We keep being asked for a brushless tiny whoop: a small four-rotor quadcopter that people fly indoors through video goggles, round furniture and sometimes round other people. I want one in the 65 mm class, measured diagonally between motor shafts. Plan on 300 a year. It's a mid-priced product for pilots who fly every week, so spend where it helps the flying and nowhere else.

Ready to fly with its battery it must weigh under 35 g, hover for three minutes and have thrust of at least twice its weight. With the battery out it has to drop into a carry case with 105 x 105 mm of room and 45 mm of height. Pilots already have 2.4 GHz radios and analogue 5.8 GHz goggles, and the video may not exceed 25 mW. They cruise with the craft leaning forward 10 to 15 degrees and want a level view then. If the radio link drops, the motors must stop by themselves within two seconds.

It will bump into walls and chair legs all evening, so the propellers need a guard. When a guard breaks, the owner should be able to change it with small hand tools and no soldering. The battery comes out by hand and is charged off the craft, and it must have room to swell a little without being squeezed. Setup is from a laptop with an ordinary micro-USB cable, with the battery still in place; allow for a plug body of 10.6 x 8.5 mm. How and where it's all made is up to you.

# The design

## What 35 g and 65 mm leave

A 65 mm diagonal puts each shaft 23 mm from both centre lines, so neighbouring rotors are 46 mm apart. Two guard walls and two tip gaps must share that pitch with the blades. A 40 mm propeller in a ring of 42.8 mm bore and 1.5 mm wall fits: the rings measure 45.8 mm outside and the tip gap is about 1.5 mm.

I set the design weight at 30.6 g: 24 g of craft and a 6.6 g cell. Each rotor then lifts 0.075 N in a hover.

Axes: z up from the floor, camera looking along -y, +x to the craft's left.

## Choices that the weight and the case decide

| Choice | Taken | Alternative | Why it loses |
|---|---|---|---|
| Guard | flat rings, 2.4 mm high, on four posts | ducts from arm to guard top, 11.8 mm high | at the same wall, four ducts weigh 10.5 g against 2.1 g; the craft reaches 39 g |
| Supply | one 230 mAh lithium-polymer cell | two such cells in series | 30.6 + 6.6 = 37.2 g |
| Cell position | lengthwise, 4 mm to the left | centred | the holder's side would stand 3.8 mm into the USB plug |
| Electronics | drive board seated on fixed nuts, floating control board | one floating board | twelve motor leads and two thick battery leads would pull on the gyro's soft mounts |
| Aerial | leaning back | upright | 22.9 mm long from a root at 30.3 mm, it would reach 53 mm |

The craft therefore has two levels. An X frame carries motors and boards; the guard above it also carries the camera and video transmitter. A broken ring doesn't disturb the motors.

## Rotor, motor and current

The motor is a bought 0703 outrunner, 15,000 rpm/V, with the propeller directly on its 1 mm shaft.

- Torque constant: 60 / (2π x 15,000) = 0.64 mN m/A. With 0.3 A idle current, 3 A gives 1.7 mN m and 4 A gives 2.4 mN m.
- Shaft power at an estimated 33,000 rpm: 1.72 mN m x 3,456 rad/s = 5.9 W.
- Thrust from that power through a 40 mm disc, at a figure of merit of 0.3 to 0.5: 0.21 to 0.30 N, or 22 to 31 g a rotor.
- Hover torque, in proportion to thrust: 0.43 to 0.60 mN m, about a third of the rating or less.

Two bronze bushes carry the shaft, and a clip under the lower one takes the thrust. Their wear life is untested, and must be found by running them at flight speed before release.

Full throttle draws 4 x 3 + 0.6 = 12.6 A and the peak is 16.6 A. The cell gives 80 x 0.23 = 18.4 A. The A30 plug takes 15 A continuously and 20 A for seconds.

## Arms, posts and rings

Each arm is 4 x 2 mm, with the motor's axis 17 mm out from the board rim. At 0.30 N its root sees 0.30 x 17 / 2.67 = 1.9 MPa. It yields at about 6 N on the motor, so handling governs, not flight. Pressing on a propeller takes about 31 N; a 3 mm hole in each motor pad lets a pin support the shaft from below.

The guard ring is deliberately thin. Treated as a free ring, it reaches the blade tips at about 1.2 N and 0.5% strain. The real ring is stiffer near its web and bridges. It keeps fingers and curtains off from the side in light contact, but is open above and below, and a hard bump will push it into the blades. To stay clear at even 1 m/s they would have to take 0.0347 x 1² / 0.0015 = 23 N, with walls ∛(23 / 1.2) = 2.7 times as thick: 3.6 g more on a craft of 34.7 g. So the rings must become stiff enough for light bumps, within the weight limit, and rings and propellers must outlast the touches in harder ones, tested with the rotors turning.

## A cell, a USB plug and a floor

The cell is 30 x 17 x 6 mm, in 6.9 mm of height. It slides in from the rear over a sprung tongue with two hooks. Pressing the tongue down by the hooks' 3 mm, 22 mm from its root, strains it 1.5 x 0.9 x 3 / 22² = 0.84%.

The micro-USB socket hangs under the control board and faces down through the frame. It is 6.6 mm tall, which brings its mouth flush with the frame's underside; one of 4.9 mm would end 1.7 mm higher, where a plug with a short metal shell may not seat fully. With the cell moved 4 mm, the plug body clears the holder by 0.2 mm. The price is a centre of mass 6.6 x 4 / 30.6 = 0.9 mm to the left, so the left rotors carry 52% of the weight.

## Boards, radio and wires

Both boards use a 16 x 16 mm M2 pattern, turned 45 degrees so that their edges face the motors. Nylon screws, countersunk from below, become studs when the first nuts lock them. The drive board sits on those nuts; the control board floats 2.2 mm above it in four silicone grommets.

Motor and battery leads solder from above at the drive board's edges. A six-wire plugged harness joins the boards, with slack to withdraw it. A comb on the frame grips the battery leads, so a light tug doesn't reach their solder joints. No wire crosses a turning joint.

The control board carries the 2.4 GHz receiver. A step-up converter holds 5 V for the transmitter while the cell sags; if it stops, a transistor joins that rail to the battery. The processor cuts the transmitter after 40 s with the rotors still, because no air then cools it.

## What is made, and how, at 300 a year

| Piece | Material | Process | What it asks of the shape |
|---|---|---|---|
| Frame | ASA | filament print, holes drilled | flat underside, posts upright |
| Guard | ASA | filament print, holes drilled | flat rings, camera fork upright |
| Cell holder | ASA | filament print, holes drilled | floor on the bed, beads along the tongue |
| Drive and control boards | FR4, 0.8 mm, six layers | etched, placed and reflowed in a panel | rails, since boards this small can't ride the conveyor |
| Motors, propellers, camera, transmitter, cell, connectors, fasteners | various | bought | standard interfaces |

Three mould tools aren't justified by 300 sets a year. ASA softens at about 100 °C; how hot the motors and transmitter make it isn't shown, and must be measured in a hover and at full throttle. PETG would add about 1.4 g to 7.3 g of prints.

## Putting it together and getting back in

1. Screw the motors to the frame from below, fit the studs and drive board, and solder the leads.
2. Fit the control board on its grommets and plug in the harness and video lead.
3. Screw on the cell holder from below, then the guard from above.
4. Glue the camera into the fork from behind, screw in its lens from the front, solder the video wires, and tape the transmitter to its rails.
5. Check each motor's direction, press on the propellers and slide in the cell.

To change a guard, remove four screws, bending the aerial aside to reach the rear one, lift it over the propellers and pull the video plug. Then unscrew the lens, peel off the transmitter and after it the camera, and draw the plug up between the rails. Changing a motor needs the guard and control board off and three joints unsoldered.

## Check against the brief

| Target | Verdict |
|---|---|
| 65 mm class | met: 65.1 mm between shafts |
| Under 35 g | to be tested: 30.6 g design weight, but the pieces with board parts and wires add up to about 34.7 g |
| Three minutes' hover | missed by this sum, and to be tested: the 15 W budget draws 4.1 A and gives 0.23 / 4.1 x 60 = 3.4 min from a cell run flat; at 34.7 g the power rises about 1.2 times, which leaves 2.8 min. The craft must become lighter or draw less until three minutes leave a fifth of the charge in the cell; 33 g gives 3.0 min only with the cell run flat |
| Thrust twice the weight | to be tested: at least 87 / 34.7 = 2.5 by estimate |
| Case 105 x 105 x 45 mm | met: 91.8 mm wide, about 94 mm long over the battery plug, 40.5 mm high |
| 2.4 GHz control; 5.8 GHz video, 25 mW | bands met by the parts chosen; 25 mW not shown: the transmitter is rated at the limit itself, so tolerance and aerial gain can exceed it. Its output must be measured and, if too high, turned down; the receiver's protocol must be matched to the pilots' radios |
| Level view at 10 to 15 degrees | met: camera fixed 13 degrees up |
| Motors stop within 2 s of losing the link | to be tested: the firmware timer is set to 1 s |
| Guarded propellers, repeated bumps | missed with these rings: guard present; bumps to be tested, and hard ones reach the blades |
| Guard changed without soldering | met; it takes fresh glue and tape, and the lens needs refocusing |
| Battery out by hand, room to swell | met: 0.9 mm above the cell, which is charged off the craft through its own plug |
| USB with the battery in | to be tested with ordinary cables: the stated plug body clears the holder by 0.2 mm, and the socket's mouth is flush with the frame's underside |
| 300 a year | met: 3 x 300 = 900 small prints, about 18 a week |
| Mid-priced | not costed: parts and labour have still to be added up |

Weak spots that stay open: the camera stands above the guard and takes an upside-down landing. The fork ends about 4 mm below the top of the lens and must rise past the camera. The craft must be held in the hand for USB and for changing cells. So the firmware keeps the motors off while USB is connected and, after a cell is plugged in, USB is unplugged or a lost link has stopped them, until the arming switch has gone from off to on; their direction is then checked by radio. A propeller must be pushed off against its own shaft, never against the arm. The 5 V rail under a sagging cell still needs a bench test.

The model that follows doesn't yet have the stiffer rings, the taller fork or the saving in weight or current. I hold its release for these and for the hover time, and until the motors' lock-out and their stop on a lost link have been tried, the thrust, the 5 V rail, the transmitter's output, the bushes' wear and the heat at the prints measured, and the USB socket tried with ordinary cables.

design.py (build123d, millimetres) builds the pieces and their assembly, and ends with product, the parts list, where each made piece names the folder of its shop programs. Its other words: bodies: what moves as one, the first standing still; joins: how the copies of a body hold; joints: a tree, each at 0 in the pose drawn; cables: drawn only; order: each copy with the way it comes from, and how far; show: about six seconds of the product at work; yearly: how many are made in a year; spec: the ratings, loads, sizes and flows of such a product; drives: what moves each axis; balances: it walks, flies, swims or balances. Part 1 of 2:

FILE: design.py
"""Brushless whoop, 65 mm: a printed two-level frame, four 0703 outrunners, a 16 x 16 board stack and an FPV camera."""
import math

from build123d import *


ON_BASE = (Align.CENTER, Align.CENTER, Align.MIN)
UNDER_BASE = (Align.CENTER, Align.CENTER, Align.MAX)

# Layout. The camera looks along -y.
MOTOR_OFFSET = 23  # each shaft from both centre lines
ARM_REACH = MOTOR_OFFSET * math.sqrt(2)
POST_R = 16.8  # the four guard screws from the centre
STACK_PITCH = 16  # 16 x 16 M2 board pattern
STACK_TURN = -45  # the boards' edges face the motors
# name: bearing of the arm, sense from above (1 anticlockwise), bearing of the first blade
ROTORS = {"front right": (225, 1, -1), "front left": (315, -1, 100), "rear left": (45, 1, 9), "rear right": (135, -1, 10)}

# Cell 601730 and its holder
CELL_L, CELL_W, CELL_T = 30, 17, 6
CELL_X = 4  # it lies lengthwise, so far to the left that a micro-B plug of 10.6 x 8.5 passes beside the holder
CELL_TAB = (2, 6, 3.5)  # the tape round the roots of its leads
CELL_EDGE = 1.5
CELL_LEAD_PITCH = 2
CELL_ROOM = 6.9  # between the holder's floor and the frame, so that a swollen cell isn't squeezed
HOLDER_WALL, HOLDER_SIDE_H = 0.9, 4.2
HOLDER_PLAY = 0.3  # beside the cell
HOLDER_MOUTH = 15  # where floor and sides end
FLARE_L, FLARE_W, FLOOR_LIP = 2, 1.1, 0.3  # the mouth's lead-in
STOP_W = 10  # the front wall's middle, which reaches the frame
CUSHION, CUSHION_SQUEEZED = (9, 2, 5), 1.4  # soft foam on the stop; with 0.4 N it keeps a cell of 30 +- 0.4 against the latch
LATCH_W, LATCH_ROOT, LATCH_SLIT = 10, -7, 0.5
HOOK_W, HOOK_L, HOOK_H = 1.7, 4.6, 3  # one on each side of the cell's leads, with a ramp behind and a square face to the cell
COLUMN_D, COLUMN_FOOT_D, COLUMN_FOOT_H = 4.2, 6, 1.2
HOLDER_BOSS_AT, HOLDER_BOSS_H = (-7, 12.5), 2.8  # takes the right screw; the left one goes into the left post

# Frame
FRAME_Z = HOLDER_WALL + CELL_ROOM
FRAME_T = 2
FRAME_TOP = FRAME_Z + FRAME_T
ARM_W = 4  # full thrust stresses an arm to 2 MPa; it yields at about 6 N on the motor
ARM_CHEEK = 1.5  # gives the front right arm back what the USB window takes
PAD_D, PAD_LUG_D = 8.6, 3.6  # a lug round each motor screw
PAD_RELIEF_D = 3  # room for the shaft's clip
TRAY_HALF = 15.5  # the square rim under the boards
TRAY_RIM = 1.2
ARM_BLEND = 1
WINDOW_R = 0.6
POST_D = 4.4
POST_H = 9.4
BAR_W = 6.6  # the cross that carries the board stack and the posts
BELLY_LEAD_IN = 0.8  # over the cell's way in
GRIP_T, GRIP_H, GRIP_WALL = 2, 4.8, 1.2  # a comb on the rim, into which the battery leads are pressed
GRIP_BORE, GRIP_THROAT = 1.6, 1.1
M2, M2_PITCH, M2_PILOT, M2_CLEAR = 2, 0.4, 1.6, 2.2
LEAD_IN = 0.3

# Guard
GUARD_Z = FRAME_TOP + POST_H
GUARD_T = 2.4
GUARD_TOP = GUARD_Z + GUARD_T
RING_BORE = 42.8
RING_WALL = 1.5  # in a knock the ring bends, as far as the blades' tips, and springs back
WEB_END = 26  # neighbouring rings are one up to here
BRIDGE_R, BRIDGE_W = 36.5, 1.5
BRIDGE_BLEND, BRIDGE_NOOK = 5, 0.5
CENTRE_BORE = 17.6
VENT_BASE, VENT_TIP, VENT_W = 11.1, 14.9, 5.4  # the four three-cornered windows
FORK_D, FORK_W = 22, 15.4
FORK_H = 11.8
FORK_BACK = -6.2  # where the fork's wall ends
FORK_THROAT = 6.4
FORK_PLAY = 0.2  # round the lens holder, for a rubbery glue that peels off when the guard is changed
RAIL_W, RAIL_T, RAIL_PITCH = 3, 1.6, 8  # two rails across the centre ring carry the transmitter

# Screws
SCREW_L = 7
SCREW_HEAD_D, SCREW_HEAD_H = 3.5, 1.3  # JIS B 1111 pan head, M2
SUNK_HEAD_D, SUNK_HEAD_H = 3.8, 1.2  # DIN 965 countersunk, M2
STACK_SCREW_L, HOLDER_SCREW_L = 10, 12
SINK, SINK_PLAY = 0.1, 0.2  # such a head lies so deep under its face, with so much room round head and shank
NUT_FLATS, NUT_H = 4, 1.6  # ISO 4032, M2
MOTOR_SCREW_D, MOTOR_SCREW_PITCH, MOTOR_SCREW_L = 1.4, 0.3, 3.5
MOTOR_SCREW_HEAD_D, MOTOR_SCREW_HEAD_H = 2.5, 0.8
MOTOR_SCREW_CLEAR = 1.6
MOTOR_PCD = 6.6  # whoop motor pattern, three M1.4

# Motor 0703
BELL_D = 10.5
MOTOR_H = 8.5
BASE_T, BASE_HUB_D, BASE_LUG_D = 1.6, 4.4, 3
TUBE_D, TUBE_H = 3, 6.4
BUSH_D, BUSH_L, BUSH_BORE = 2, 1.5, 1.03
BUSH_Z = (0.4, TUBE_H - BUSH_L)
STATOR_D, STATOR_H, STATOR_Z = 7.2, 3, 2.7
TEETH, TOOTH_W, SHOE_T, SHOE_GAP, YOKE_D = 9, 0.6, 0.3, 0.6, 3.8
COIL_OVER = 0.7  # the turns stand out above and below the stack
SPLICE_R, SPLICE_L, SPLICE_W = 2.3, 1, 2.4  # where the leads meet the coils
SHEATH_END, SHEATH_WALL = 5.6, 0.15  # glue-lined shrink tube holds the three leads flat until they are past the bell, 1 under its rim
AIR_GAP = 0.15
POLES, MAGNET_GAP = 12, 0.35
FLUX_WALL, FLUX_Z, FLUX_TOP = 0.55, 2.2, 6.7
CAP_EDGE, CAP_WEB, CAP_SPIGOT = 0.9, 0.7, 0.5
CAP_HUB_D, CAP_SEAT = 2.6, 0.2
CAP_VENTS, CAP_VENT_D, CAP_VENT_R = 6, 1.8, 2.8
SHAFT_D, SHAFT_BELOW, SHAFT_ABOVE = 1, 0.4, 5
WASHER_D, WASHER_T, END_PLAY = 1.9, 0.2, 0.05
CLIP_T, GROOVE_D = 0.2, 0.7
CLIP_Z = BUSH_Z[0] - END_PLAY - CLIP_T

# Propeller; heights from the hub's underside
PROP_Z = FRAME_TOP + MOTOR_H + CAP_SEAT
HUB_D, HUB_H, HUB_WALL = 8.5, 6.5, 1
HUB_DISH, HUB_WEB = 1.6, 1
HUB_BOSS_D = 2.7
PROP_BORE, PROP_GUIDE_D, PROP_GUIDE_L = 0.99, 1.05, 2  # above its guide the bore grips 2.6 of the 1 mm shaft, and goes on and off with about 31 N
DRAFT = 0.5
BLADES = 3
# radius, leading edge (across, height), trailing edge (across, height), thickness, camber
BLADE_ROWS = [
    (2.2, 2.0, 5.5, -2.8, 0.8, 0.9, 0.3),
    (5.5, 3.5, 5.3, -3.2, 0.9, 0.8, 0.5),
    (9.0, 4.2, 4.8, -3.2, 1.1, 0.65, 0.6),
    (13.0, 3.4, 4.1, -2.8, 1.4, 0.55, 0.5),
    (16.5, 2.7, 3.5, -2.5, 1.6, 0.5, 0.4),
    (19.8, 2.0, 3.0, -2.2, 1.7, 0.45, 0.3),
]
BLADE_EDGE = 0.25  # land along both edges

# Boards; x points to the front left motor, y to the rear left one
BOARD_T = 0.8
STACK_GAP = 2.2
GROMMET_D, GROMMET_WAIST, GROMMET_CAP = 4.4, 3, 0.9  # the control board floats in four of them
GROMMET_SQUEEZE = 0.12  # share of each flange's free height
DRIVE_Z = FRAME_TOP + NUT_H
DRIVE_HALF = 13.5
DRIVE_NOTCH = (11, -1.2)  # outward and across: room for the USB socket and for the holder's boss
DRIVE_CORNER = 14.3  # the cut corners pass the posts
PHASE_PAD_R, PHASE_PAD, PHASE_PITCH, PHASE_HOLE = 12.2, (1.9, 1.3), 1.8, 0.7  # at the edge, soldered from above
PHASE_SHIFTS = {"front left": 2.2, "rear left": -2.2, "rear right": 2.2, "front right": 2.2}  # each motor's pads lie so far beside its arm
SUPPLY_X, SUPPLY_Y, SUPPLY_HOLE = (-3, -6.1), 12, 1.5  # battery and return
HARNESS_PAD_X, HARNESS_SHIFT, WIRE_HOLE = 12.5, -3.3, 0.4  # beside the motor's pads
CONTROL_Z = DRIVE_Z + BOARD_T + STACK_GAP
CONTROL_TOP = CONTROL_Z + BOARD_T
CONTROL_HALF = 14
POST_PLAY = 0.4
BOARD_CORNER_R = 0.6
AERIAL_PAD = (-4.6, 12.4)

# Micro-USB B socket, upright under the control board; it is plugged from below, beside the cell
USB_AT = (-5.3, -12.65)
USB_W, USB_NARROW, USB_T, USB_H = 7.5, 5.6, 2.5, 6.6  # so tall that its mouth is flush with the frame's underside
USB_SHELL, USB_DEPTH = 0.3, 3.6
USB_TONGUE = (5, 0.6)
USB_LEG_X, USB_LEG_D, USB_LEG_HOLE = 3, 0.5, 0.7
USB_PLAY = 0.3
USB_SEAM, USB_DOVETAIL = 0.15, (0.6, 1.2, 1.8)  # the seam's width; its dovetail's depth, neck and end

# JST SH connectors at 1.0: six ways for the harness, two for the transmitter's supply
SH_PITCH, HARNESS_WAYS, VIDEO_WAYS = 1, 6, 2
SOCKET_AT = (11.1, -0.8)  # middle of its mouth
VIDEO_AT = (-7.6, 1.7)
SOCKET_WALL, SOCKET_L, SOCKET_H = 0.5, 4.3, 2.9
PLUG_H, PLUG_IN, PLUG_OUT = 1.9, 3.2, 1.8
KEY_W, KEY_H = 0.6, 0.5
PLUG_GRIP = 0.04

# A30 battery plug, two 1 mm pins in sprung sockets, hanging on its lead behind the rear right ring
POWER_AT, POWER_BEARING, POWER_ROLL = (-3.8, 41, FRAME_TOP + 4.1), 126, -60
POWER_W, POWER_L, POWER_H, POWER_WALL = 5.9, 6, 4.5, 0.5
POWER_DEPTH, POWER_KEY = 4.6, 1.2
POWER_PITCH, POWER_PIN = 2, 1
CELL_PLUG_OUT = 2.2

# Camera; z along its line of sight from the board's front face
CAMERA_AT, CAMERA_TILT = (0, -5.3, GUARD_TOP + 9.4), 13
CAMERA_SIDE = 14
MOUNT_SIDE, MOUNT_H = 8.6, 1.8
BARREL_D, BARREL_END = 8, 5.9
LENS_THREAD, LENS_PITCH, LENS_START = 7, 0.35, 2.6  # M7 lens
LENS_D, LENS_BACK, LENS_FRONT = 9.5, 6.1, 8.8
LENS_DISH_D, LENS_DISH = 8, 1.2
BEZEL_D, GLASS_D, GLASS_T = 4.2, 3.2, 1
SENSOR = (4.6, 4.2, 0.7)
CHIP_PART = (1, 0.5, 0.45)
CAMERA_PARTS = [(-5.6, 5.6, 90), (-3.6, 5.8, 0), (-1.6, 5.8, 0), (1.2, 5.8, 0), (2.8, 5.8, 0), (4.7, 5.9, 0), (4.7, 5.0, 0),
                (6.1, 5.6, 90), (5.7, 3.9, 0), (5.7, 2.8, 0), (-5.7, 3.9, 0), (-5.7, 2.8, 0)]
CAMERA_PADS = ((-2, -2), (0, -2), (2, -2))  # on its back

# Video transmitter, lying over the guard's centre ring
TAPE_L, TAPE_T = 10, 1.6  # a strip of thick foam tape on each rail; air passes under the board
VTX_W, VTX_L, VTX_CORNER = 13, 14.4, 1.5
VTX_Y = 3.6
VTX_CAN, VTX_CAN_AT = (2.5, 3.6, 0.9), (-5, -2.4)
VTX_CHIP, VTX_CHIP_AT = (5, 5, 0.9), (2.4, -0.4)
VTX_BUTTON, VTX_BUTTON_AT = (3, 2.4, 1.5), (0, 5.8)
VTX_PARTS = [*((-2.4, y, 0) for y in (-1.4, -0.4, 0.6, 1.6, 2.6)), (-5.4, -5.4, 90), (-5.4, 1, 90), (-4.2, 1, 90), (-0.8, 3.4, 0), (2.8, 4.6, 90), (4.2, 4.6, 90)]
COAX_D = 1.1
COAX_FOOT = (-4.6, 3.4)  # where it is soldered
AERIAL_AT, AERIAL_TIP = (-2, 11.7, GUARD_TOP + 8.7), (0.4, 32.5, GUARD_TOP + 17.9)
SLEEVE_D, SLEEVE_L, SLEEVE_TAPER, WHIP_D = 4.2, 10.5, 2, 2.5
SLEEVE_WALL, SLEEVE_HOLLOW = 0.5, 2  # its lower end is open round the lead

# Wires
PHASE_WIRE_D, TWIST_LIFT = 0.9, 0.5
HARNESS_WIRE_D = 0.55
HARNESS_SLACK = 1.6  # the loop stands so far behind the plug, which lets it come out of its socket
POWER_WIRE_D = 1.7  # 20 AWG silicone
VIDEO_WIRE_D = 0.6
VIDEO_LOOP_R = 4.2  # slack, so that the guard lifts 15 and the plug under it is reached
AERIAL_WIRE_D = 0.5

STACK = Rot(0, 0, STACK_TURN)
CAMERA = Pos(*CAMERA_AT) * Rot(90 - CAMERA_TILT, 0, 0)
VTX = Pos(0, VTX_Y, GUARD_Z + RAIL_T + TAPE_T)
POWER = Pos(*POWER_AT) * Rot(0, 0, POWER_BEARING) * Rot(POWER_ROLL, 0, 0)
SOCKET = STACK * Pos(*SOCKET_AT, CONTROL_TOP)
VIDEO = STACK * Pos(*VIDEO_AT, CONTROL_TOP)
CELL = Pos(CELL_X, 0, HOLDER_WALL) * Rot(0, 0, 90)
ARMS = [Rot(0, 0, bearing) for bearing, _, _ in ROTORS.values()]
MOTORS = [arm * Pos(ARM_REACH, 0, FRAME_TOP) for arm in ARMS]
POSTS = [Rot(0, 0, 90 * k) * Pos(POST_R, 0) for k in range(4)]
STACK_HOLES = [(x * STACK_PITCH / 2, y * STACK_PITCH / 2) for x in (-1, 1) for y in (-1, 1)]
MOTOR_HOLES = [Rot(0, 0, 120 * k) * Pos(MOTOR_PCD / 2, 0) for k in range(3)]
HOLDER_HOLES = [POSTS[0], Pos(*HOLDER_BOSS_AT)]
PHASE_PADS = {name: [(PHASE_PAD_R, shift + k * PHASE_PITCH) for k in (-1, 0, 1)] for name, shift in PHASE_SHIFTS.items()}
CHANNEL_TURNS = {name: (bearing - STACK_TURN) % 360 for name, (bearing, _, _) in ROTORS.items()}
HARNESS_Y = [SOCKET_AT[1] + (k - (HARNESS_WAYS - 1) / 2) * SH_PITCH for k in range(HARNESS_WAYS)]
HARNESS_PADS = [(HARNESS_PAD_X, y + HARNESS_SHIFT) for y in HARNESS_Y]
SUPPLY_PADS = [(x, SUPPLY_Y) for x in SUPPLY_X]
SUPPLY_Z = DRIVE_Z + BOARD_T + POWER_WIRE_D / 2
GRIP_Y = CONTROL_HALF + POST_PLAY
STOP_Y = -CELL_L / 2 - CUSHION_SQUEEZED
USB_LEGS = [(USB_AT[0] + side * USB_LEG_X, USB_AT[1]) for side in (-1, 1)]


def radius_of(vertex):
    return math.hypot(vertex.X, vertex.Y)


# ---------------------------------------------------------------- printed pieces

def countersink():
    """Room for an M2 countersunk screw that goes up from z = 0, as far as its cone ends."""
    rim, bore = SUNK_HEAD_D / 2 + SINK_PLAY, M2 / 2 + SINK_PLAY
    seat = SINK + SUNK_HEAD_H - (rim - M2 / 2)
    with BuildPart() as room:
        with BuildSketch(Plane.XZ):
            Polygon((0, 0), (rim, 0), (rim, seat), (bore, seat + rim - bore), (0, seat + rim - bore), align=None)
        revolve(axis=Axis.Z)
    return room.part


def make_frame():
    """X frame with motor pads, a rim round the board stack, the guard's four posts and a grip for the battery leads."""
    corner = POST_R + POST_D / 2 + LEAD_IN
    sink = countersink()
    grip_w = SUPPLY_X[0] - SUPPLY_X[1] + GRIP_BORE + 2 * GRIP_WALL
    grip = STACK * Pos(sum(SUPPLY_X) / 2, GRIP_Y + GRIP_T / 2)
    with BuildSketch() as windows:
        Rectangle(2 * (TRAY_HALF - TRAY_RIM), 2 * (TRAY_HALF - TRAY_RIM), rotation=STACK_TURN)
        for turn in (0, 90):
            Rectangle(2 * ARM_REACH, ARM_W, rotation=STACK_TURN + turn, mode=Mode.SUBTRACT)
            Rectangle(2 * ARM_REACH, BAR_W, rotation=turn, mode=Mode.SUBTRACT)
        with Locations(STACK):
            Rectangle(ARM_W / 2 + ARM_CHEEK, TRAY_HALF, align=(Align.MIN, Align.MAX), mode=Mode.SUBTRACT)
        fillet(windows.vertices(), WINDOW_R)
    with BuildPart() as frame:
        with BuildSketch() as plan:
            Rectangle(2 * TRAY_HALF, 2 * TRAY_HALF, rotation=STACK_TURN)
            Rectangle(2 * corner, 2 * corner, mode=Mode.INTERSECT)
            for turn in (0, 90):
                Rectangle(2 * ARM_REACH, ARM_W, rotation=STACK_TURN + turn)
            with PolarLocations(ARM_REACH, 4, 45):
                Circle(PAD_D / 2)
            fillet(plan.vertices().filter_by(lambda v: radius_of(v) < ARM_REACH - PAD_D / 4), ARM_BLEND)
            with PolarLocations(ARM_REACH, 4, 45), Locations(*MOTOR_HOLES):
                Circle(PAD_LUG_D / 2)
            add(windows.sketch, mode=Mode.SUBTRACT)
            with Locations(STACK * Pos(*USB_AT)):
                RectangleRounded(USB_W + 2 * USB_PLAY, USB_T + 2 * USB_PLAY, USB_PLAY, mode=Mode.SUBTRACT)
        extrude(amount=FRAME_T)
        with Locations(*[Pos(Z=FRAME_T) * post for post in POSTS]):
            Cylinder(POST_D / 2, POST_H, align=ON_BASE)
        with Locations(HOLDER_HOLES[1]):
            Cylinder(POST_D / 2, FRAME_T + HOLDER_BOSS_H, align=ON_BASE)
            Hole(M2_PILOT / 2)
        with Locations(grip):
            Box(grip_w, GRIP_T, FRAME_T + GRIP_H, align=ON_BASE)
        with BuildSketch(Plane(STACK * Pos(0, GRIP_Y, SUPPLY_Z - FRAME_Z) * Rot(90, 0, 0))), Locations(*[(x, 0) for x in SUPPLY_X]):
            Circle(GRIP_BORE / 2)
            Rectangle(GRIP_THROAT, GRIP_H, align=(Align.CENTER, Align.MIN))
        extrude(amount=-GRIP_T, mode=Mode.SUBTRACT)
        with Locations(*[Pos(Z=FRAME_T + POST_H) * post for post in POSTS]):
            CounterSinkHole(M2_PILOT / 2, M2_PILOT / 2 + LEAD_IN, counter_sink_angle=90)
        with Locations(*HOLDER_HOLES):
            Cone(M2_PILOT / 2 + LEAD_IN, M2_PILOT / 2, LEAD_IN, align=ON_BASE, mode=Mode.SUBTRACT)
        with Locations(*[STACK * Pos(x, y) for x, y in STACK_HOLES]):
            Hole(M2 / 2 + SINK_PLAY)
            add(sink, mode=Mode.SUBTRACT)
        with BuildSketch(Plane.YZ):
            Polygon((corner - BELLY_LEAD_IN, 0), (corner, 0), (corner, BELLY_LEAD_IN), align=None)
        extrude(amount=BAR_W, both=True, mode=Mode.SUBTRACT)
        with Locations(*[arm * Pos(ARM_REACH, 0) for arm in ARMS]):
            Hole(PAD_RELIEF_D / 2)
            with Locations(*MOTOR_HOLES):
                Hole(MOTOR_SCREW_CLEAR / 2)
    return frame.part


def make_guard():
    """Four rings in one flat piece, with bridges, a centre ring, the transmitter's rails and the camera's fork."""
    ring_r = RING_BORE / 2 + RING_WALL
    camera = Pos(Z=-GUARD_Z) * CAMERA
    with BuildPart() as guard:
        with BuildSketch() as plan:
            with GridLocations(2 * MOTOR_OFFSET, 2 * MOTOR_OFFSET, 2, 2):
                Circle(ring_r)
            Circle(WEB_END)
            with PolarLocations(BRIDGE_R, 4):
                Rectangle(BRIDGE_W, MOTOR_OFFSET)
            reach = lambda v: max(abs(v.X), abs(v.Y))
            fillet(plan.vertices().filter_by(lambda v: abs(reach(v) - BRIDGE_R - BRIDGE_W / 2) < 0.01), BRIDGE_BLEND)
            fillet(plan.vertices().filter_by(lambda v: abs(reach(v) - BRIDGE_R + BRIDGE_W / 2) < 0.01), BRIDGE_NOOK)
            with GridLocations(2 * MOTOR_OFFSET, 2 * MOTOR_OFFSET, 2, 2):
                Circle(RING_BORE / 2, mode=Mode.SUBTRACT)
            with PolarLocations(0, 4):
                Polygon((VENT_BASE, -VENT_W / 2), (VENT_TIP, 0), (VENT_BASE, VENT_W / 2), align=None, mode=Mode.SUBTRACT)
            Circle(CENTRE_BORE / 2, mode=Mode.SUBTRACT)
            with Locations(*POSTS):
                Circle(M2_CLEAR / 2, mode=Mode.SUBTRACT)
        extrude(amount=GUARD_T)
        with BuildSketch():
            with GridLocations(RAIL_PITCH, 0, 2, 1):
                Rectangle(RAIL_W, CENTRE_BORE)
            Circle(CENTRE_BORE / 2 + RING_WALL, mode=Mode.INTERSECT)
        extrude(amount=RAIL_T)
        with BuildSketch(Plane.XY.offset(GUARD_T)) as fork:
            Circle(FORK_D / 2)
            Circle(CENTRE_BORE / 2, mode=Mode.SUBTRACT)
            with Locations((0, FORK_BACK)):
                Rectangle(FORK_D, FORK_D, align=(Align.CENTER, Align.MAX), mode=Mode.INTERSECT)
            Rectangle(FORK_W, 2 * FORK_D, mode=Mode.INTERSECT)
        extrude(amount=FORK_H)
        with Locations(camera):
            Cylinder(BARREL_D / 2 + FORK_PLAY, LENS_FRONT, align=ON_BASE, mode=Mode.SUBTRACT)
            Box(FORK_THROAT, CAMERA_SIDE, LENS_FRONT, align=(Align.CENTER, Align.MIN, Align.MIN), mode=Mode.SUBTRACT)
            # seats for the lens holder's foot and the board's lower corners
            Box(MOUNT_SIDE + 2 * FORK_PLAY, MOUNT_SIDE + 2 * FORK_PLAY, 2 * MOUNT_H, mode=Mode.SUBTRACT)
            Box(FORK_D, CAMERA_SIDE + 2 * FORK_PLAY, 2 * (BOARD_T + FORK_PLAY), mode=Mode.SUBTRACT)
    return guard.part


def make_cell_holder():
    """A tray under the frame. The cell slides in from the rear, over the hooks of a tongue in the floor, which spring up behind it."""
    inside = CELL_W / 2 + HOLDER_PLAY
    outside = inside + HOLDER_WALL
    front, catch, throat = STOP_Y - HOLDER_WALL, CELL_L / 2, HOLDER_MOUTH - FLARE_L
    hook_top = HOLDER_WALL + HOOK_H
    corner = (Align.CENTER, Align.MIN)
    sink = countersink()
    with BuildPart() as holder:
        with BuildSketch(Plane.YZ.offset(CELL_X)):  # floor
            Polygon((front, 0), (HOLDER_MOUTH, 0), (HOLDER_MOUTH, FLOOR_LIP), (throat, HOLDER_WALL), (front, HOLDER_WALL), align=None)
        extrude(amount=inside, both=True)
        with Locations((CELL_X, LATCH_ROOT)):  # tongue and hooks
            Box(LATCH_W + 2 * LATCH_SLIT, CELL_L, HOLDER_WALL, align=(*corner, Align.MIN), mode=Mode.SUBTRACT)
            Box(LATCH_W, catch + HOOK_L - LATCH_ROOT, HOLDER_WALL, align=(*corner, Align.MIN))
        for side in (-1, 1):
            with BuildSketch(Plane.YZ.offset(CELL_X + side * LATCH_W / 2)):
                Polygon((catch, HOLDER_WALL), (catch + HOOK_L, HOLDER_WALL), (catch + HOLDER_WALL, hook_top), (catch, hook_top), align=None)
            extrude(amount=-side * HOOK_W)
        with BuildSketch(), Locations((CELL_X, 0)):  # sides; the right one ends in its column, the left one flares
            Polygon((-outside, front), (outside, front), (outside, throat), (outside + FLARE_W, HOLDER_MOUTH), (inside + FLARE_W, HOLDER_MOUTH), (inside, throat),
                    (inside, STOP_Y), (-inside, STOP_Y), (-inside, HOLDER_MOUTH), (-outside, HOLDER_MOUTH), align=None)
        extrude(amount=HOLDER_SIDE_H)
        with Locations((CELL_X, front)):
            Box(STOP_W, HOLDER_WALL, FRAME_Z, align=(*corner, Align.MIN))
        with BuildSketch():  # the columns, each on a foot and tied to its side
            with Locations(*HOLDER_HOLES):
                Circle(COLUMN_FOOT_D / 2)
            with Locations((CELL_X, 0)):
                Rectangle(2 * inside, 2 * CELL_L, mode=Mode.SUBTRACT)
        extrude(amount=COLUMN_FOOT_H)
        for hole in HOLDER_HOLES:
            x, y = hole.position.X, hole.position.Y
            wall = CELL_X + math.copysign(inside, x - CELL_X)
            with Locations(((x + wall) / 2, y)):
                Box(abs(x - wall), COLUMN_D - HOLDER_WALL, HOLDER_SIDE_H, align=ON_BASE)
        with Locations(*HOLDER_HOLES):
            Cylinder(COLUMN_D / 2, FRAME_Z, align=ON_BASE)
            Hole(M2_CLEAR / 2)
            add(sink, mode=Mode.SUBTRACT)
    return holder.part


# ---------------------------------------------------------------- the bought propellers

def camber_line(row, hand, t, lift=0.0):
    """The point at share t of the chord, from the trailing to the leading edge."""
    x, lead_y, lead_z, trail_y, trail_z, _, camber = row
    return Vector(x, hand * (trail_y + t * (lead_y - trail_y)), trail_z + t * (lead_z - trail_z) + 4 * camber * t * (1 - t) + lift)


def blade_section(row, hand):
    """A cambered aerofoil, thickest ahead of its middle, with a land at each edge."""
    shares = (0, 0.2, 0.4, 0.6, 0.8, 1)
    fullness = (0, 0.7, 0.95, 1, 0.85, 0)
    upper, lower = ([camber_line(row, hand, t, side * (BLADE_EDGE + (row[5] - BLADE_EDGE) * f) / 2) for t, f in zip(shares, fullness)] for side in (1, -1))
    return Face(Wire([Edge.make_spline(upper, parameters=list(shares)), Edge.make_line(upper[-1], lower[-1]),
                      Edge.make_spline(lower, parameters=list(shares)), Edge.make_line(lower[0], upper[0])]))


def propeller(hand):
    """Three blunt blades on a dished hub, cored from both sides."""
    slope = math.tan(math.radians(DRAFT))
    rim, boss, bore, guide = HUB_D / 2, HUB_BOSS_D / 2, PROP_BORE / 2, PROP_GUIDE_D / 2
    web_top = HUB_H - HUB_DISH
    web_under = web_top - HUB_WEB
    with BuildPart() as blade:
        loft([blade_section(row, hand) for row in BLADE_ROWS])
    with BuildPart() as prop:
        Cone(rim + slope * HUB_H, rim, HUB_H, align=ON_BASE)
        with PolarLocations(0, BLADES):
            add(blade.part)
        with BuildSketch(Plane.XZ):
            Polygon((boss + slope * HUB_DISH, web_top), (rim - HUB_WALL, web_top), (rim - HUB_WALL + slope * HUB_DISH, HUB_H), (boss, HUB_H), align=None)
            Polygon((boss, 0), (rim - HUB_WALL + slope * web_under, 0), (rim - HUB_WALL, web_under), (boss + slope * web_under, web_under), align=None)
            Polygon((0, 0), (guide + LEAD_IN, 0), (guide, LEAD_IN), (guide, PROP_GUIDE_L - LEAD_IN), (bore, PROP_GUIDE_L), (bore, HUB_H), (0, HUB_H), align=None)
        revolve(axis=Axis.Z, mode=Mode.SUBTRACT)
    return prop.part


def make_propeller_ccw():
    return propeller(1)


def make_propeller_cw():
    return propeller(-1)


# ---------------------------------------------------------------- circuit boards

def make_drive_board():
    """Four-channel motor drive, the lower board of the stack."""
    with BuildPart() as board:
        with BuildSketch() as plan:
            Rectangle(2 * DRIVE_HALF, 2 * DRIVE_HALF)
            Rectangle(2 * DRIVE_CORNER, 2 * DRIVE_CORNER, rotation=45, mode=Mode.INTERSECT)
            with Locations(*[Rot(0, 0, CHANNEL_TURNS[name]) * Pos(*DRIVE_NOTCH) for name in ("front right", "rear right")]):
                Rectangle(DRIVE_HALF, DRIVE_HALF, align=(Align.MIN, Align.MAX), mode=Mode.SUBTRACT)
            fillet(plan.vertices(), BOARD_CORNER_R)
        extrude(amount=BOARD_T)
        with Locations(*STACK_HOLES):
            Hole(M2_CLEAR / 2)
        with Locations(*SUPPLY_PADS):
            Hole(SUPPLY_HOLE / 2)
        with Locations(*[Rot(0, 0, CHANNEL_TURNS[name]) * Pos(*pad) for name, pads in PHASE_PADS.items() for pad in pads]):
            Hole(PHASE_HOLE / 2)
        with Locations(*HARNESS_PADS):
            Hole(WIRE_HOLE / 2)
    return board.part


def make_control_board():
    """Flight controller with receiver; its corners are notched round the posts."""
    notch = POST_D / 2 + POST_PLAY
    centre = POST_R / math.sqrt(2) - notch + CONTROL_HALF / 2
    with BuildPart() as board:
        with BuildSketch() as plan:
            Rectangle(2 * CONTROL_HALF, 2 * CONTROL_HALF)
            with GridLocations(2 * centre, 2 * centre, 2, 2):
                RectangleRounded(CONTROL_HALF, CONTROL_HALF, notch, mode=Mode.SUBTRACT)
            fillet(plan.vertices().filter_by(lambda v: max(abs(v.X), abs(v.Y)) > CONTROL_HALF - 0.01), BOARD_CORNER_R)
        extrude(amount=BOARD_T)
        with Locations(*STACK_HOLES):
            Hole(GROMMET_WAIST / 2)
        with Locations(*USB_LEGS):
            Hole(USB_LEG_HOLE / 2)
        with Locations(AERIAL_PAD):
            Hole(WIRE_HOLE / 2)
    return board.part


# ---------------------------------------------------------------- the bought motor

def make_motor_base():
    with BuildPart() as base:
        with BuildSketch():
            Circle(BASE_HUB_D / 2)
            with PolarLocations(MOTOR_PCD / 4, 3):
                SlotCenterToCenter(MOTOR_PCD / 2, BASE_LUG_D)
            with Locations(*MOTOR_HOLES):
                Circle(MOTOR_SCREW_D / 2, mode=Mode.SUBTRACT)
        extrude(amount=BASE_T)
        Cylinder(TUBE_D / 2, TUBE_H, align=ON_BASE)
        Hole(BUSH_D / 2)
    return base.part


def make_motor_bush():
    with BuildPart() as bush:
        Cylinder(BUSH_D / 2, BUSH_L, align=ON_BASE)
        Hole(BUSH_BORE / 2)
    return bush.part


def make_motor_stator():
    with BuildPart() as stator:
        with BuildSketch(Plane.XY.offset(STATOR_Z)):
            Circle(STATOR_D / 2)
            Circle(STATOR_D / 2 - SHOE_T, mode=Mode.SUBTRACT)
            with PolarLocations(STATOR_D / 2, TEETH, 180 / TEETH):
                Rectangle(4 * SHOE_T, SHOE_GAP, mode=Mode.SUBTRACT)
            with PolarLocations((STATOR_D - SHOE_T) / 4, TEETH):
                Rectangle((STATOR_D - SHOE_T) / 2, TOOTH_W)
            Circle(YOKE_D / 2)
            Circle(TUBE_D / 2, mode=Mode.SUBTRACT)
        extrude(amount=STATOR_H)
    return stator.part


def make_motor_coils():
    """A coil on each tooth, joined underneath, and the splice to the three leads."""
    inner, outer = YOKE_D / 2 + END_PLAY, STATOR_D / 2 - SHOE_T - AIR_GAP
    share = 0.85 * math.tan(math.pi / TEETH)
    with BuildPart() as coil:
        with BuildSketch(Plane.XY.offset(STATOR_Z - COIL_OVER)):
            Polygon((inner, -share * inner), (outer, -share * outer), (outer, share * outer), (inner, share * inner), align=None)
        extrude(amount=STATOR_H + 2 * COIL_OVER)
        fillet(coil.edges().filter_by(lambda e: abs(e.tangent_at(0).X) > 0.5), COIL_OVER / 2)
        with Locations((0, 0, STATOR_Z)):
            Box(STATOR_D, TOOTH_W, STATOR_H, align=ON_BASE, mode=Mode.SUBTRACT)
    with BuildPart() as coils:
        with PolarLocations(0, TEETH):
            add(coil.part)
        with BuildSketch(Plane.XY.offset(STATOR_Z - COIL_OVER - WASHER_T)):
            Circle(SPLICE_R + SPLICE_L / 4)
            Circle(SPLICE_R - SPLICE_L / 4, mode=Mode.SUBTRACT)
        extrude(amount=2 * WASHER_T)
        with Locations((-SPLICE_R, 0, END_PLAY)):
            Box(SPLICE_L, SPLICE_W, STATOR_Z - COIL_OVER, align=(Align.MAX, Align.CENTER, Align.MIN))
    return coils.part


def make_motor_sheath():
    """Shrink tube over the three leads, which lie side by side."""
    width, start = 3 * PHASE_WIRE_D, SPLICE_R + SPLICE_L
    with BuildPart() as sheath:
        with BuildSketch(Plane.YZ.offset(-start)), Locations((0, PHASE_WIRE_D / 2 + SHEATH_WALL)):
            SlotOverall(width + 2 * SHEATH_WALL, PHASE_WIRE_D + 2 * SHEATH_WALL)
            SlotOverall(width, PHASE_WIRE_D, mode=Mode.SUBTRACT)
        extrude(amount=start - SHEATH_END)
    return sheath.part


def make_motor_flux_ring():
    with BuildPart() as ring:
        with BuildSketch(Plane.XY.offset(FLUX_Z)):
            Circle(BELL_D / 2)
            Circle(BELL_D / 2 - FLUX_WALL, mode=Mode.SUBTRACT)
        extrude(amount=FLUX_TOP - FLUX_Z)
    return ring.part


def make_motor_magnets():
    """A twelve-pole ring."""
    with BuildPart() as magnets:
        with BuildSketch(Plane.XY.offset(STATOR_Z)):
            Circle(BELL_D / 2 - FLUX_WALL)
            Circle(STATOR_D / 2 + AIR_GAP, mode=Mode.SUBTRACT)
            with PolarLocations(STATOR_D / 2 + AIR_GAP, POLES):
                Rectangle(4 * MAGNET_GAP, MAGNET_GAP, mode=Mode.SUBTRACT)
        extrude(amount=STATOR_H)
    return magnets.part


def make_motor_cap():
    rim, seat = BELL_D / 2, BELL_D / 2 - FLUX_WALL
    hub_under = TUBE_H + WASHER_T
    with BuildPart() as cap:
        with BuildSketch(Plane.XZ) as section:
            Polygon((SHAFT_D / 2, hub_under), (CAP_HUB_D / 2, hub_under), (CAP_HUB_D / 2, MOTOR_H - CAP_WEB), (seat - CAP_SPIGOT, MOTOR_H - CAP_WEB),
                    (seat - CAP_SPIGOT, FLUX_TOP - CAP_SPIGOT), (seat, FLUX_TOP - CAP_SPIGOT), (seat, FLUX_TOP), (rim, FLUX_TOP), (rim, MOTOR_H),
                    (CAP_HUB_D / 2, MOTOR_H), (CAP_HUB_D / 2, MOTOR_H + CAP_SEAT), (SHAFT_D / 2, MOTOR_H + CAP_SEAT), align=None)
            fillet(section.vertices().group_by(Axis.X)[-1].sort_by(Axis.Y)[-1], CAP_EDGE)
        revolve(axis=Axis.Z)
        with PolarLocations(CAP_VENT_R, CAP_VENTS):
            Hole(CAP_VENT_D / 2)
    return cap.part


def make_motor_shaft():
    with BuildPart() as shaft:
        with Locations((0, 0, -SHAFT_BELOW)):
            Cylinder(SHAFT_D / 2, SHAFT_BELOW + MOTOR_H + SHAFT_ABOVE, align=ON_BASE)
        chamfer(shaft.edges().filter_by(GeomType.CIRCLE), AIR_GAP)
        with BuildSketch(Plane.XY.offset(CLIP_Z)):
            Circle(SHAFT_D)
            Circle(GROOVE_D / 2, mode=Mode.SUBTRACT)
        extrude(amount=CLIP_T, mode=Mode.SUBTRACT)
    return shaft.part


def make_motor_washer():
    with BuildPart() as washer:
        with Locations((0, 0, TUBE_H)):
            Cylinder(WASHER_D / 2, WASHER_T, align=ON_BASE)
            Hole(SHAFT_D / 2)
    return washer.part


def make_motor_clip():
    with BuildPart() as clip:
        with BuildSketch(Plane.XY.offset(CLIP_Z)):
            Circle(WASHER_D / 2 - END_PLAY)
            Circle(GROOVE_D / 2, mode=Mode.SUBTRACT)
            Rectangle(WASHER_D, 0.8 * GROOVE_D, align=(Align.MIN, Align.CENTER), mode=Mode.SUBTRACT)
        extrude(amount=CLIP_T)
    return clip.part


# ---------------------------------------------------------------- bought fasteners

def cross_recess(head_d, head_h):
    """The recess in a head whose top is at head_h."""
    with BuildPart() as recess:
        with Locations((0, 0, head_h)):
            Cone(0.1 * head_d, 0.32 * head_d, 0.75 * head_h, align=UNDER_BASE)
        with BuildSketch():
            for turn in (0, 90):
                Rectangle(head_d, 0.14 * head_d, rotation=turn)
        extrude(amount=head_h, mode=Mode.INTERSECT)
    return recess.part


def pan_screw(d, length, head_d, head_h):
    """Pan head with a cross recess; the origin is under the head."""
    recess = cross_recess(head_d, head_h)
    with BuildPart() as screw:
        Cylinder(head_d / 2, head_h, align=ON_BASE)
        fillet(screw.edges().group_by(Axis.Z)[-1], 0.5 * head_h)
        add(recess, mode=Mode.SUBTRACT)
        Cylinder(d / 2, length, align=UNDER_BASE)
        chamfer(screw.edges().group_by(Axis.Z)[0], 0.12 * d)
    return screw.part


def make_m2_screw():
    return pan_screw(M2, SCREW_L, SCREW_HEAD_D, SCREW_HEAD_H)


def make_motor_screw():
    return pan_screw(MOTOR_SCREW_D, MOTOR_SCREW_L, MOTOR_SCREW_HEAD_D, MOTOR_SCREW_HEAD_H)


def countersunk_screw(length):
    """M2, with a cross recess; the origin is under the head."""
    recess = cross_recess(SUNK_HEAD_D, SUNK_HEAD_H)
    rim, tip = SUNK_HEAD_D / 2, SUNK_HEAD_H - length
    with BuildPart() as screw:
        with BuildSketch(Plane.XZ):
            Polygon((0, tip), (M2 / 2, tip), (M2 / 2, 0), (rim, rim - M2 / 2), (rim, SUNK_HEAD_H), (0, SUNK_HEAD_H), align=None)
        revolve(axis=Axis.Z)
        chamfer(screw.edges().filter_by(GeomType.CIRCLE).group_by(Axis.Z)[0], 0.12 * M2)
        add(recess, mode=Mode.SUBTRACT)
    return screw.part


def make_stack_screw():
    return countersunk_screw(STACK_SCREW_L)


def make_holder_screw():
    return countersunk_screw(HOLDER_SCREW_L)


def make_stack_nut():
    with BuildPart() as nut:
        with BuildSketch():
            RegularPolygon(NUT_FLATS / 2, 6, major_radius=False)
            Circle(M2 / 2, mode=Mode.SUBTRACT)
        extrude(amount=NUT_H)
    return nut.part


def make_grommet():
    """Its waist sits in the control board, whose underside is z = 0; the flanges have their free height."""
    rim, waist, bore = GROMMET_D / 2, GROMMET_WAIST / 2, M2 / 2
    foot, top = -STACK_GAP / (1 - GROMMET_SQUEEZE), BOARD_T + GROMMET_CAP / (1 - GROMMET_SQUEEZE)
    with BuildPart() as grommet:
        with BuildSketch(Plane.XZ) as section:
            Polygon((bore + LEAD_IN, foot), (rim, foot), (rim, 0), (waist, 0), (waist, BOARD_T), (rim, BOARD_T), (rim, top), (bore, top), (bore, foot + LEAD_IN), align=None)
            fillet([v for v in section.vertices().group_by(Axis.X)[-1] if not 0 <= round(v.Y, 3) <= BOARD_T], LEAD_IN)
        revolve(axis=Axis.Z)
    return grommet.part


# ---------------------------------------------------------------- bought connectors and cell

def make_usb_socket():
    """Micro-USB B receptacle: mouth down, legs up, the dovetailed seam of its shell on the narrow side."""
    bevel = (USB_W - USB_NARROW) / 2
    depth, neck, end = USB_DOVETAIL
    with BuildPart() as socket:
        with BuildSketch() as shell:
            Rectangle(USB_W, USB_T)
            chamfer(shell.vertices().group_by(Axis.Y)[0], bevel)
            fillet(shell.vertices(), USB_SHELL + 0.1)
        extrude(amount=-USB_H)
        with BuildSketch(Plane.XY.offset(-USB_H)):
            add(shell.sketch)
            offset(amount=-USB_SHELL)
            with Locations((0, USB_SHELL)):
                Rectangle(*USB_TONGUE, mode=Mode.SUBTRACT)
        extrude(amount=USB_DEPTH, mode=Mode.SUBTRACT)
        with BuildSketch(Plane.XZ.offset(USB_T / 2)), Locations((0, -USB_H / 2)):
            seam = [(0, -USB_H), (0, -neck / 2), (depth, -end / 2), (depth, end / 2), (0, neck / 2), (0, USB_H)]
            for (x0, z0), (x1, z1) in zip(seam, seam[1:]):
                with Locations(((x0 + x1) / 2, (z0 + z1) / 2)):
                    SlotCenterToCenter(math.hypot(x1 - x0, z1 - z0), USB_SEAM, rotation=math.degrees(math.atan2(z1 - z0, x1 - x0)))
        extrude(amount=-USB_SEAM / 2, mode=Mode.SUBTRACT)
        with GridLocations(2 * USB_LEG_X, 0, 2, 1):
            Cylinder(USB_LEG_D / 2, BOARD_T, align=ON_BASE)
    return socket.part


def sh_socket(ways):
    """JST SH side-entry socket; the mouth is at x = 0."""
    width = (ways + 1) * SH_PITCH
    with BuildPart() as socket:
        Box(SOCKET_L, width + 2 * SOCKET_WALL, SOCKET_H, align=(Align.MAX, Align.CENTER, Align.MIN))
        with Locations((0, 0, SOCKET_H / 2)):
            Box(2 * PLUG_IN, width, PLUG_H, mode=Mode.SUBTRACT)
        with Locations((0, 0, (SOCKET_H + PLUG_H) / 2)), GridLocations(0, width - KEY_W, 1, 2):
            Box(2 * PLUG_IN, KEY_W, KEY_H, mode=Mode.SUBTRACT)
    return socket.part


def sh_plug(ways):
    width = (ways + 1) * SH_PITCH
    with BuildPart() as plug:
        with Locations((-PLUG_IN, 0, SOCKET_H / 2)):
            Box(PLUG_IN + PLUG_OUT, width + PLUG_GRIP, PLUG_H, align=(Align.MIN, Align.CENTER, Align.CENTER))
        with Locations((-PLUG_IN, 0, (SOCKET_H + PLUG_H) / 2)), GridLocations(0, width - KEY_W, 1, 2):
            Box(PLUG_IN + PLUG_OUT, KEY_W, KEY_H, align=(Align.MIN, Align.CENTER, Align.CENTER))
        with Locations((PLUG_OUT, 0, SOCKET_H / 2)):
            Box(PLUG_OUT / 2, width + 2 * SOCKET_WALL, PLUG_H, align=(Align.MAX, Align.CENTER, Align.CENTER))
    return plug.part


def make_harness_socket():
    return sh_socket(HARNESS_WAYS)


def make_harness_plug():
    return sh_plug(HARNESS_WAYS)


def make_video_socket():
    return sh_socket(VIDEO_WAYS)


def make_video_plug():
    return sh_plug(VIDEO_WAYS)


def make_power_plug():
    """A30 pin housing on the craft's lead; the wires enter at x = 0."""
    with BuildPart() as plug:
        Box(POWER_L, POWER_W, POWER_H, align=(Align.MIN, Align.CENTER, Align.CENTER))
        fillet(plug.edges().filter_by(Axis.X), POWER_WALL)
        with Locations((POWER_L, 0, 0)):
            Box(2 * POWER_DEPTH, POWER_W - 2 * POWER_WALL, POWER_H - 2 * POWER_WALL, mode=Mode.SUBTRACT)
        with Locations((POWER_L, 0, -POWER_H / 2)):
            Box(2 * POWER_DEPTH, POWER_KEY, 4 * POWER_WALL, mode=Mode.SUBTRACT)
        with Locations((POWER_L - POWER_DEPTH, 0, 0)), GridLocations(0, POWER_PITCH, 1, 2):
            Cylinder(POWER_PIN / 2, POWER_DEPTH - POWER_KEY, rotation=(0, 90, 0), align=ON_BASE)
    return plug.part


def make_cell_plug():
    """A30 socket housing on the cell's lead, keyed by a rib."""
    with BuildPart() as plug:
        with Locations((POWER_L - POWER_DEPTH, 0, 0)):
            Box(POWER_DEPTH + CELL_PLUG_OUT, POWER_W - 2 * POWER_WALL + PLUG_GRIP, POWER_H - 2 * POWER_WALL, align=(Align.MIN, Align.CENTER, Align.CENTER))
            with Locations((0, 0, -POWER_H / 2)):
                Box(POWER_DEPTH + CELL_PLUG_OUT, POWER_KEY, 2 * POWER_WALL, align=(Align.MIN, Align.CENTER, Align.MIN))
            with GridLocations(0, POWER_PITCH, 1, 2):
                Cylinder(POWER_PIN / 2, 2 * POWER_DEPTH, rotation=(0, 90, 0), mode=Mode.SUBTRACT)
        with Locations((POWER_L + CELL_PLUG_OUT, 0, 0)):
            Box(POWER_WALL, POWER_W, POWER_H - 2 * POWER_WALL, align=(Align.MAX, Align.CENTER, Align.CENTER))
    return plug.part


def make_cell():
    with BuildPart() as cell:
        Box(CELL_L, CELL_W, CELL_T, align=ON_BASE)
        fillet(cell.edges(), CELL_EDGE)
        with BuildSketch(Plane.YZ.offset(CELL_L / 2 - CELL_EDGE)), Locations((0, CELL_T / 2)):
            RectangleRounded(*CELL_TAB[1:], CELL_EDGE / 2)
        extrude(amount=CELL_EDGE + CELL_TAB[0])
    return cell.part


def make_cell_cushion():
    """At its free thickness; its sticky back is at y = 0."""
    with BuildPart() as cushion:
        Box(*CUSHION, align=(Align.CENTER, Align.MIN, Align.CENTER))
    return cushion.part


# ---------------------------------------------------------------- the bought camera and transmitter

def make_camera_board():
    with BuildPart() as board:
        with BuildSketch():
            RectangleRounded(CAMERA_SIDE, CAMERA_SIDE, LEAD_IN)
        extrude(amount=-BOARD_T)
    return board.part


def make_image_sensor():
    with BuildPart() as sensor:
        Box(*SENSOR, align=ON_BASE)
    return sensor.part


def make_lens_holder():
    with BuildPart() as holder:
        with BuildSketch():
            RectangleRounded(MOUNT_SIDE, MOUNT_SIDE, WINDOW_R)
        extrude(amount=MOUNT_H)
        Cylinder(BARREL_D / 2, BARREL_END, align=ON_BASE)
        Hole(LENS_THREAD / 2)
    return holder.part


def make_lens():
    seat = LENS_FRONT - LENS_DISH
    with BuildPart() as lens:
        with BuildSketch(Plane.XZ) as section:
            Polygon((GLASS_D / 2 - LEAD_IN, LENS_START), (LENS_THREAD / 2, LENS_START), (LENS_THREAD / 2, LENS_BACK), (LENS_D / 2, LENS_BACK),
                    (LENS_D / 2, LENS_FRONT), (LENS_DISH_D / 2, LENS_FRONT), (BEZEL_D / 2, seat), (BEZEL_D / 2, seat - GLASS_T),
                    (GLASS_D / 2 - LEAD_IN, seat - GLASS_T), align=None)
            fillet(section.vertices().group_by(Axis.X)[-1], LEAD_IN)
        revolve(axis=Axis.Z)
    return lens.part


def make_lens_bezel():
    with BuildPart() as bezel:
        with Locations((0, 0, LENS_FRONT - LENS_DISH)):
            Cylinder(BEZEL_D / 2, GLASS_T, align=UNDER_BASE)
            Hole(GLASS_D / 2)
    return bezel.part


def make_lens_glass():
    seat = LENS_FRONT - LENS_DISH
    with BuildPart() as glass:
        with BuildSketch(Plane.XZ):
            with BuildLine():
                Polyline((0, seat + LEAD_IN), (0, seat - GLASS_T), (GLASS_D / 2, seat - GLASS_T), (GLASS_D / 2, seat))
                TangentArc((0, seat + LEAD_IN), (GLASS_D / 2, seat), tangent=(1, 0))
            make_face()
        revolve(axis=Axis.Z)
    return glass.part


def block(size):
    with BuildPart() as part:
        Box(*size, align=ON_BASE)
        fillet(part.edges().filter_by(Axis.Z), min(size) / 4)
    return part.part


def make_chip_part():
    return block(CHIP_PART)


def make_transmitter_crystal():
    return block(VTX_CAN)


def make_transmitter_chip():
    return block(VTX_CHIP)


def make_transmitter_button():
    length, width, height = VTX_BUTTON
    with BuildPart() as button:
        Box(length, width, height - LEAD_IN, align=ON_BASE)
        Cylinder(width / 3, height, align=ON_BASE)
    return button.part


def make_transmitter_board():
    with BuildPart() as board:
        with BuildSketch() as plan:
            Rectangle(VTX_W, VTX_L)
            chamfer(plan.vertices().group_by(Axis.Y)[-1], VTX_CORNER)
        extrude(amount=BOARD_T)
    return board.part


def make_transmitter_tape():
    with BuildPart() as tape:
        Box(RAIL_W, TAPE_L, TAPE_T, align=(Align.CENTER, Align.MIN, Align.MAX))
    return tape.part

def make_aerial():
    """Sleeve dipole in shrink tube on a coaxial lead, which bends aside for the rear screw; in the transmitter's coordinates."""
    root, tip = (Vector(p) - VTX.position for p in (AERIAL_AT, AERIAL_TIP))
    axis = (tip - root).normalized()
    foot = Vector(*COAX_FOOT, BOARD_T + COAX_D / 2)
    with BuildPart() as dipole:
        with BuildSketch(Plane.XZ) as section:
            Polygon((0, 0), (SLEEVE_D / 2, 0), (SLEEVE_D / 2, SLEEVE_L), (WHIP_D / 2, SLEEVE_L + SLEEVE_TAPER),
                    (WHIP_D / 2, (tip - root).length), (0, (tip - root).length), align=None)
            fillet(section.vertices().filter_by(lambda v: v.X > 0), LEAD_IN)
            with Locations((COAX_D / 2 + LEAD_IN / 2, 0)):
                Rectangle(SLEEVE_D / 2 - SLEEVE_WALL - COAX_D / 2 - LEAD_IN / 2, SLEEVE_HOLLOW, align=(Align.MIN, Align.MIN), mode=Mode.SUBTRACT)
        revolve(axis=Axis.Z)
    with BuildPart() as aerial:
        with BuildLine() as lead:
            Spline(foot, root + axis * COAX_D, tangents=((0, 0.7, 0.7), axis))
        with BuildSketch(Plane(foot, z_dir=lead.line % 0)):
            Circle(COAX_D / 2)
        sweep()
        with Locations(Plane(root, z_dir=axis).location):
            add(dipole.part)
        with Locations((*COAX_FOOT, BOARD_T)):  # the solder joint
            Cone(COAX_D, 0.6 * COAX_D, COAX_D, align=ON_BASE)
    return aerial.part


# ---------------------------------------------------------------- wiring

def at(place, *point):
    return (place * Pos(*point)).position


def way(place, *direction):
    return at(place, *direction) - place.position


def rounded(vector):
    return [round(v, 3) for v in vector]


def cable(d, colour, stations):
    return {"d": d, "finish": f"{colour} rubber", "through": [["frame", rounded(p), rounded(Vector(t).normalized())] for p, t in stations]}


def ease(share, start, end):
    """Rises smoothly from 0 at start to 1 at end."""
    s = min(1, max(0, (share - start) / (end - start)))
    return s * s * (3 - 2 * s)


def phase_lead(name, k):
    """One of a motor's three leads: flat under the bell, gathered into one twist over the arm, and fanned out onto its pad at the drive board's edge."""
    arm, shift, d = Rot(0, 0, ROTORS[name][0]), PHASE_SHIFTS[name], PHASE_WIRE_D
    flat, soldered = FRAME_TOP + SHEATH_WALL + d / 2, DRIVE_Z + BOARD_T + d / 2
    start, end, steps = ARM_REACH - SHEATH_END, PHASE_PAD_R + PHASE_PAD[0] / 3, 16

    def point(share):
        gathered, fanned, aside = ease(share, 0, 0.3), ease(share, 0.6, 1), ease(share, 0.4, 1)
        bundled = gathered - fanned
        across = k * (d * (1 - gathered) + d / 2 * bundled + PHASE_PITCH * fanned)
        above = bundled * d * (-0.5 if k else 1) / math.sqrt(3)
        middle = Pos(start + (end - start) * share, shift * aside, flat + TWIST_LIFT * bundled * (1 - aside) + (soldered - flat) * ease(share, 0.4, 0.95))
        return at(arm * middle * Rot(-360 * ease(share, 0.05, 0.85), 0, 0), 0, across, above)

    inward = way(arm, -1, 0, 0)
    twist = [(point(i / steps), point(i / steps + 0.001) - point(i / steps - 0.001)) for i in range(steps + 1)]
    return cable(d, "#f26a2e", [(at(arm, ARM_REACH - SPLICE_R - SPLICE_L, k * d, flat), inward), *twist, (at(arm, *PHASE_PADS[name][k + 1], soldered), inward)])


def harness_wire(y, colour):
    """From the plug on the control board, in a slack loop round its edge, to a pad on the drive board."""
    top, low = CONTROL_TOP + SOCKET_H / 2, DRIVE_Z + BOARD_T + HARNESS_WIRE_D / 2
    back, bend = SOCKET_AT[0] + PLUG_OUT, (top - low) / 2
    turn, slant = back + HARNESS_SLACK, 0.8 * HARNESS_SHIFT / (math.pi * bend)
    stations = [((back, y, top), (1, 0, 0)), ((turn, y + 0.1 * HARNESS_SHIFT, top), (1, slant, 0)), ((turn + bend, y + 0.5 * HARNESS_SHIFT, low + bend), (0, slant, -1)),
                ((turn, y + 0.9 * HARNESS_SHIFT, low), (-1, slant, 0)), ((HARNESS_PAD_X, y + HARNESS_SHIFT, low), (-1, 0, 0))]
    return cable(HARNESS_WIRE_D, colour, [(at(STACK, *p), way(STACK, *t)) for p, t in stations])


def power_leads():
    """From the drive board, through the frame's grip, to the power plug."""
    out, along = way(STACK, 0, 1, 0), way(POWER, 1, 0, 0)
    plus, minus = ([(at(STACK, x, y, SUPPLY_Z), out) for y in (SUPPLY_Y, GRIP_Y + GRIP_T)] for x in SUPPLY_X)
    plus += [((11.2, 19.4, SUPPLY_Z), (-0.05, 1, 0)), ((8.9, 26, SUPPLY_Z), (-0.5, 0.9, 0)), (at(POWER, 0, -POWER_PITCH / 2, 0), along)]
    minus += [((8.8, 21, SUPPLY_Z), (-0.1, 1, 0)), ((6.4, 26.4, SUPPLY_Z), (-0.55, 0.85, 0)), (at(POWER, 0, POWER_PITCH / 2, 0), along)]
    return [cable(POWER_WIRE_D, "#e0453c", plus), cable(POWER_WIRE_D, "black", minus)]


def cell_lead(side, colour):
    """From the cell's rear end, straight back between the rear rings, and round into its plug."""
    end, y = CELL_L / 2 + CELL_TAB[0], side * CELL_LEAD_PITCH / 2
    back, bend, rear = POWER_L + CELL_PLUG_OUT, 3.2 * POWER_WIRE_D, way(CELL, 1, 0, 0)
    return cable(POWER_WIRE_D, colour, [
        (at(CELL, end, y, CELL_T / 2), rear), (at(CELL, 2 * end, y, CELL_T / 2), rear), (at(POWER, back, y, -2 * bend), way(POWER, 1, 0, 0)),
        (at(POWER, back + bend, y, -bend), way(POWER, 0, 0, 1)), (at(POWER, back, y, 0), way(POWER, -1, 0, 0))])


def video_wires():
    """5 V from the plug, in a slack loop up between the guard's rails to the transmitter; supply, return and signal on to the camera."""
    wires, z = [], GUARD_Z - 1
    for side, colour in ((1, "#e0453c"), (-1, "black")):
        r = VIDEO_LOOP_R + side * SH_PITCH / 2
        wires.append(cable(VIDEO_WIRE_D, colour, [
            (at(VIDEO, PLUG_OUT, side * SH_PITCH / 2, SOCKET_H / 2), way(VIDEO, 1, 0, 0)), ((r, -1, z), (0, -1, 0)), ((0, -1 - r, z), (-1, 0, 0)),
            ((-r, -1, z), (0, 1, 0)), ((-side * SH_PITCH, 2.5, GUARD_Z), (0.3, 0.6, 0.8)), (at(VTX, -side * SH_PITCH, 0, 0), (0, 0, 1))]))
    for (x, y), colour in zip(CAMERA_PADS, ("#e0453c", "black", "yellow")):
        wires.append(cable(VIDEO_WIRE_D, colour, [(at(VTX, x, 1.8 - VTX_L / 2, BOARD_T), (0, 0, 1)), (at(CAMERA, x, y, -BOARD_T), way(CAMERA, 0, 0.4, 1))]))
    return wires


def receiver_aerial():
    """A quarter wave of wire, laid over the control board."""
    z = CONTROL_TOP + 1.6
    return cable(AERIAL_WIRE_D, "black", [(at(STACK, *AERIAL_PAD, CONTROL_TOP), (0, -0.4, 1)), (at(STACK, AERIAL_PAD[0] + 1, AERIAL_PAD[1] - 4, z), (-0.1, -1, 0)),
                                          ((2.6, 0, z - 0.2), (-0.5, -1, 0)), ((-3, -7, z), (-0.4, -1, 0)), ((-4.6, -14.4, z), (0, -1, 0))])


if __name__ == "__main__":
    blades = [Pos(motor.position.X, motor.position.Y, PROP_Z) * Rot(0, 0, turn) for motor, (_, _, turn) in zip(MOTORS, ROTORS.values())]
    upside_down = Rot(180, 0, 0)
    on_vtx = VTX * Pos(Z=BOARD_T)
    base, bush, stator, coils = make_motor_base(), make_motor_bush(), make_motor_stator(), make_motor_coils()
    cap, flux_ring, magnets = make_motor_cap(), make_motor_flux_ring(), make_motor_magnets()
    shaft, washer, clip, sheath = make_motor_shaft(), make_motor_washer(), make_motor_clip(), make_motor_sheath()
    ccw, cw = make_propeller_ccw(), make_propeller_cw()
    m2_screw, motor_screw, grommet, chip_part = make_m2_screw(), make_motor_screw(), make_grommet(), make_chip_part()
    stack_screw, stack_nut, holder_screw, tape = make_stack_screw(), make_stack_nut(), make_holder_screw(), make_transmitter_tape()
    assembly = Compound(children=[
        Pos(Z=FRAME_Z) * make_frame(),  # Frame-1
        Pos(Z=GUARD_Z) * make_guard(),  # Guard-1
        Location() * make_cell_holder(),  # Cell holder-1
        *[place * ccw for place in blades[0::2]],  # Propeller CCW
        *[place * cw for place in blades[1::2]],  # Propeller CW
        STACK * Pos(Z=DRIVE_Z) * make_drive_board(),  # Drive board-1
        STACK * Pos(Z=CONTROL_Z) * make_control_board(),  # Control board-1
        *[motor * base for motor in MOTORS],  # Motor base
        *[motor * Pos(Z=z) * bush for motor in MOTORS for z in BUSH_Z],  # Motor bush
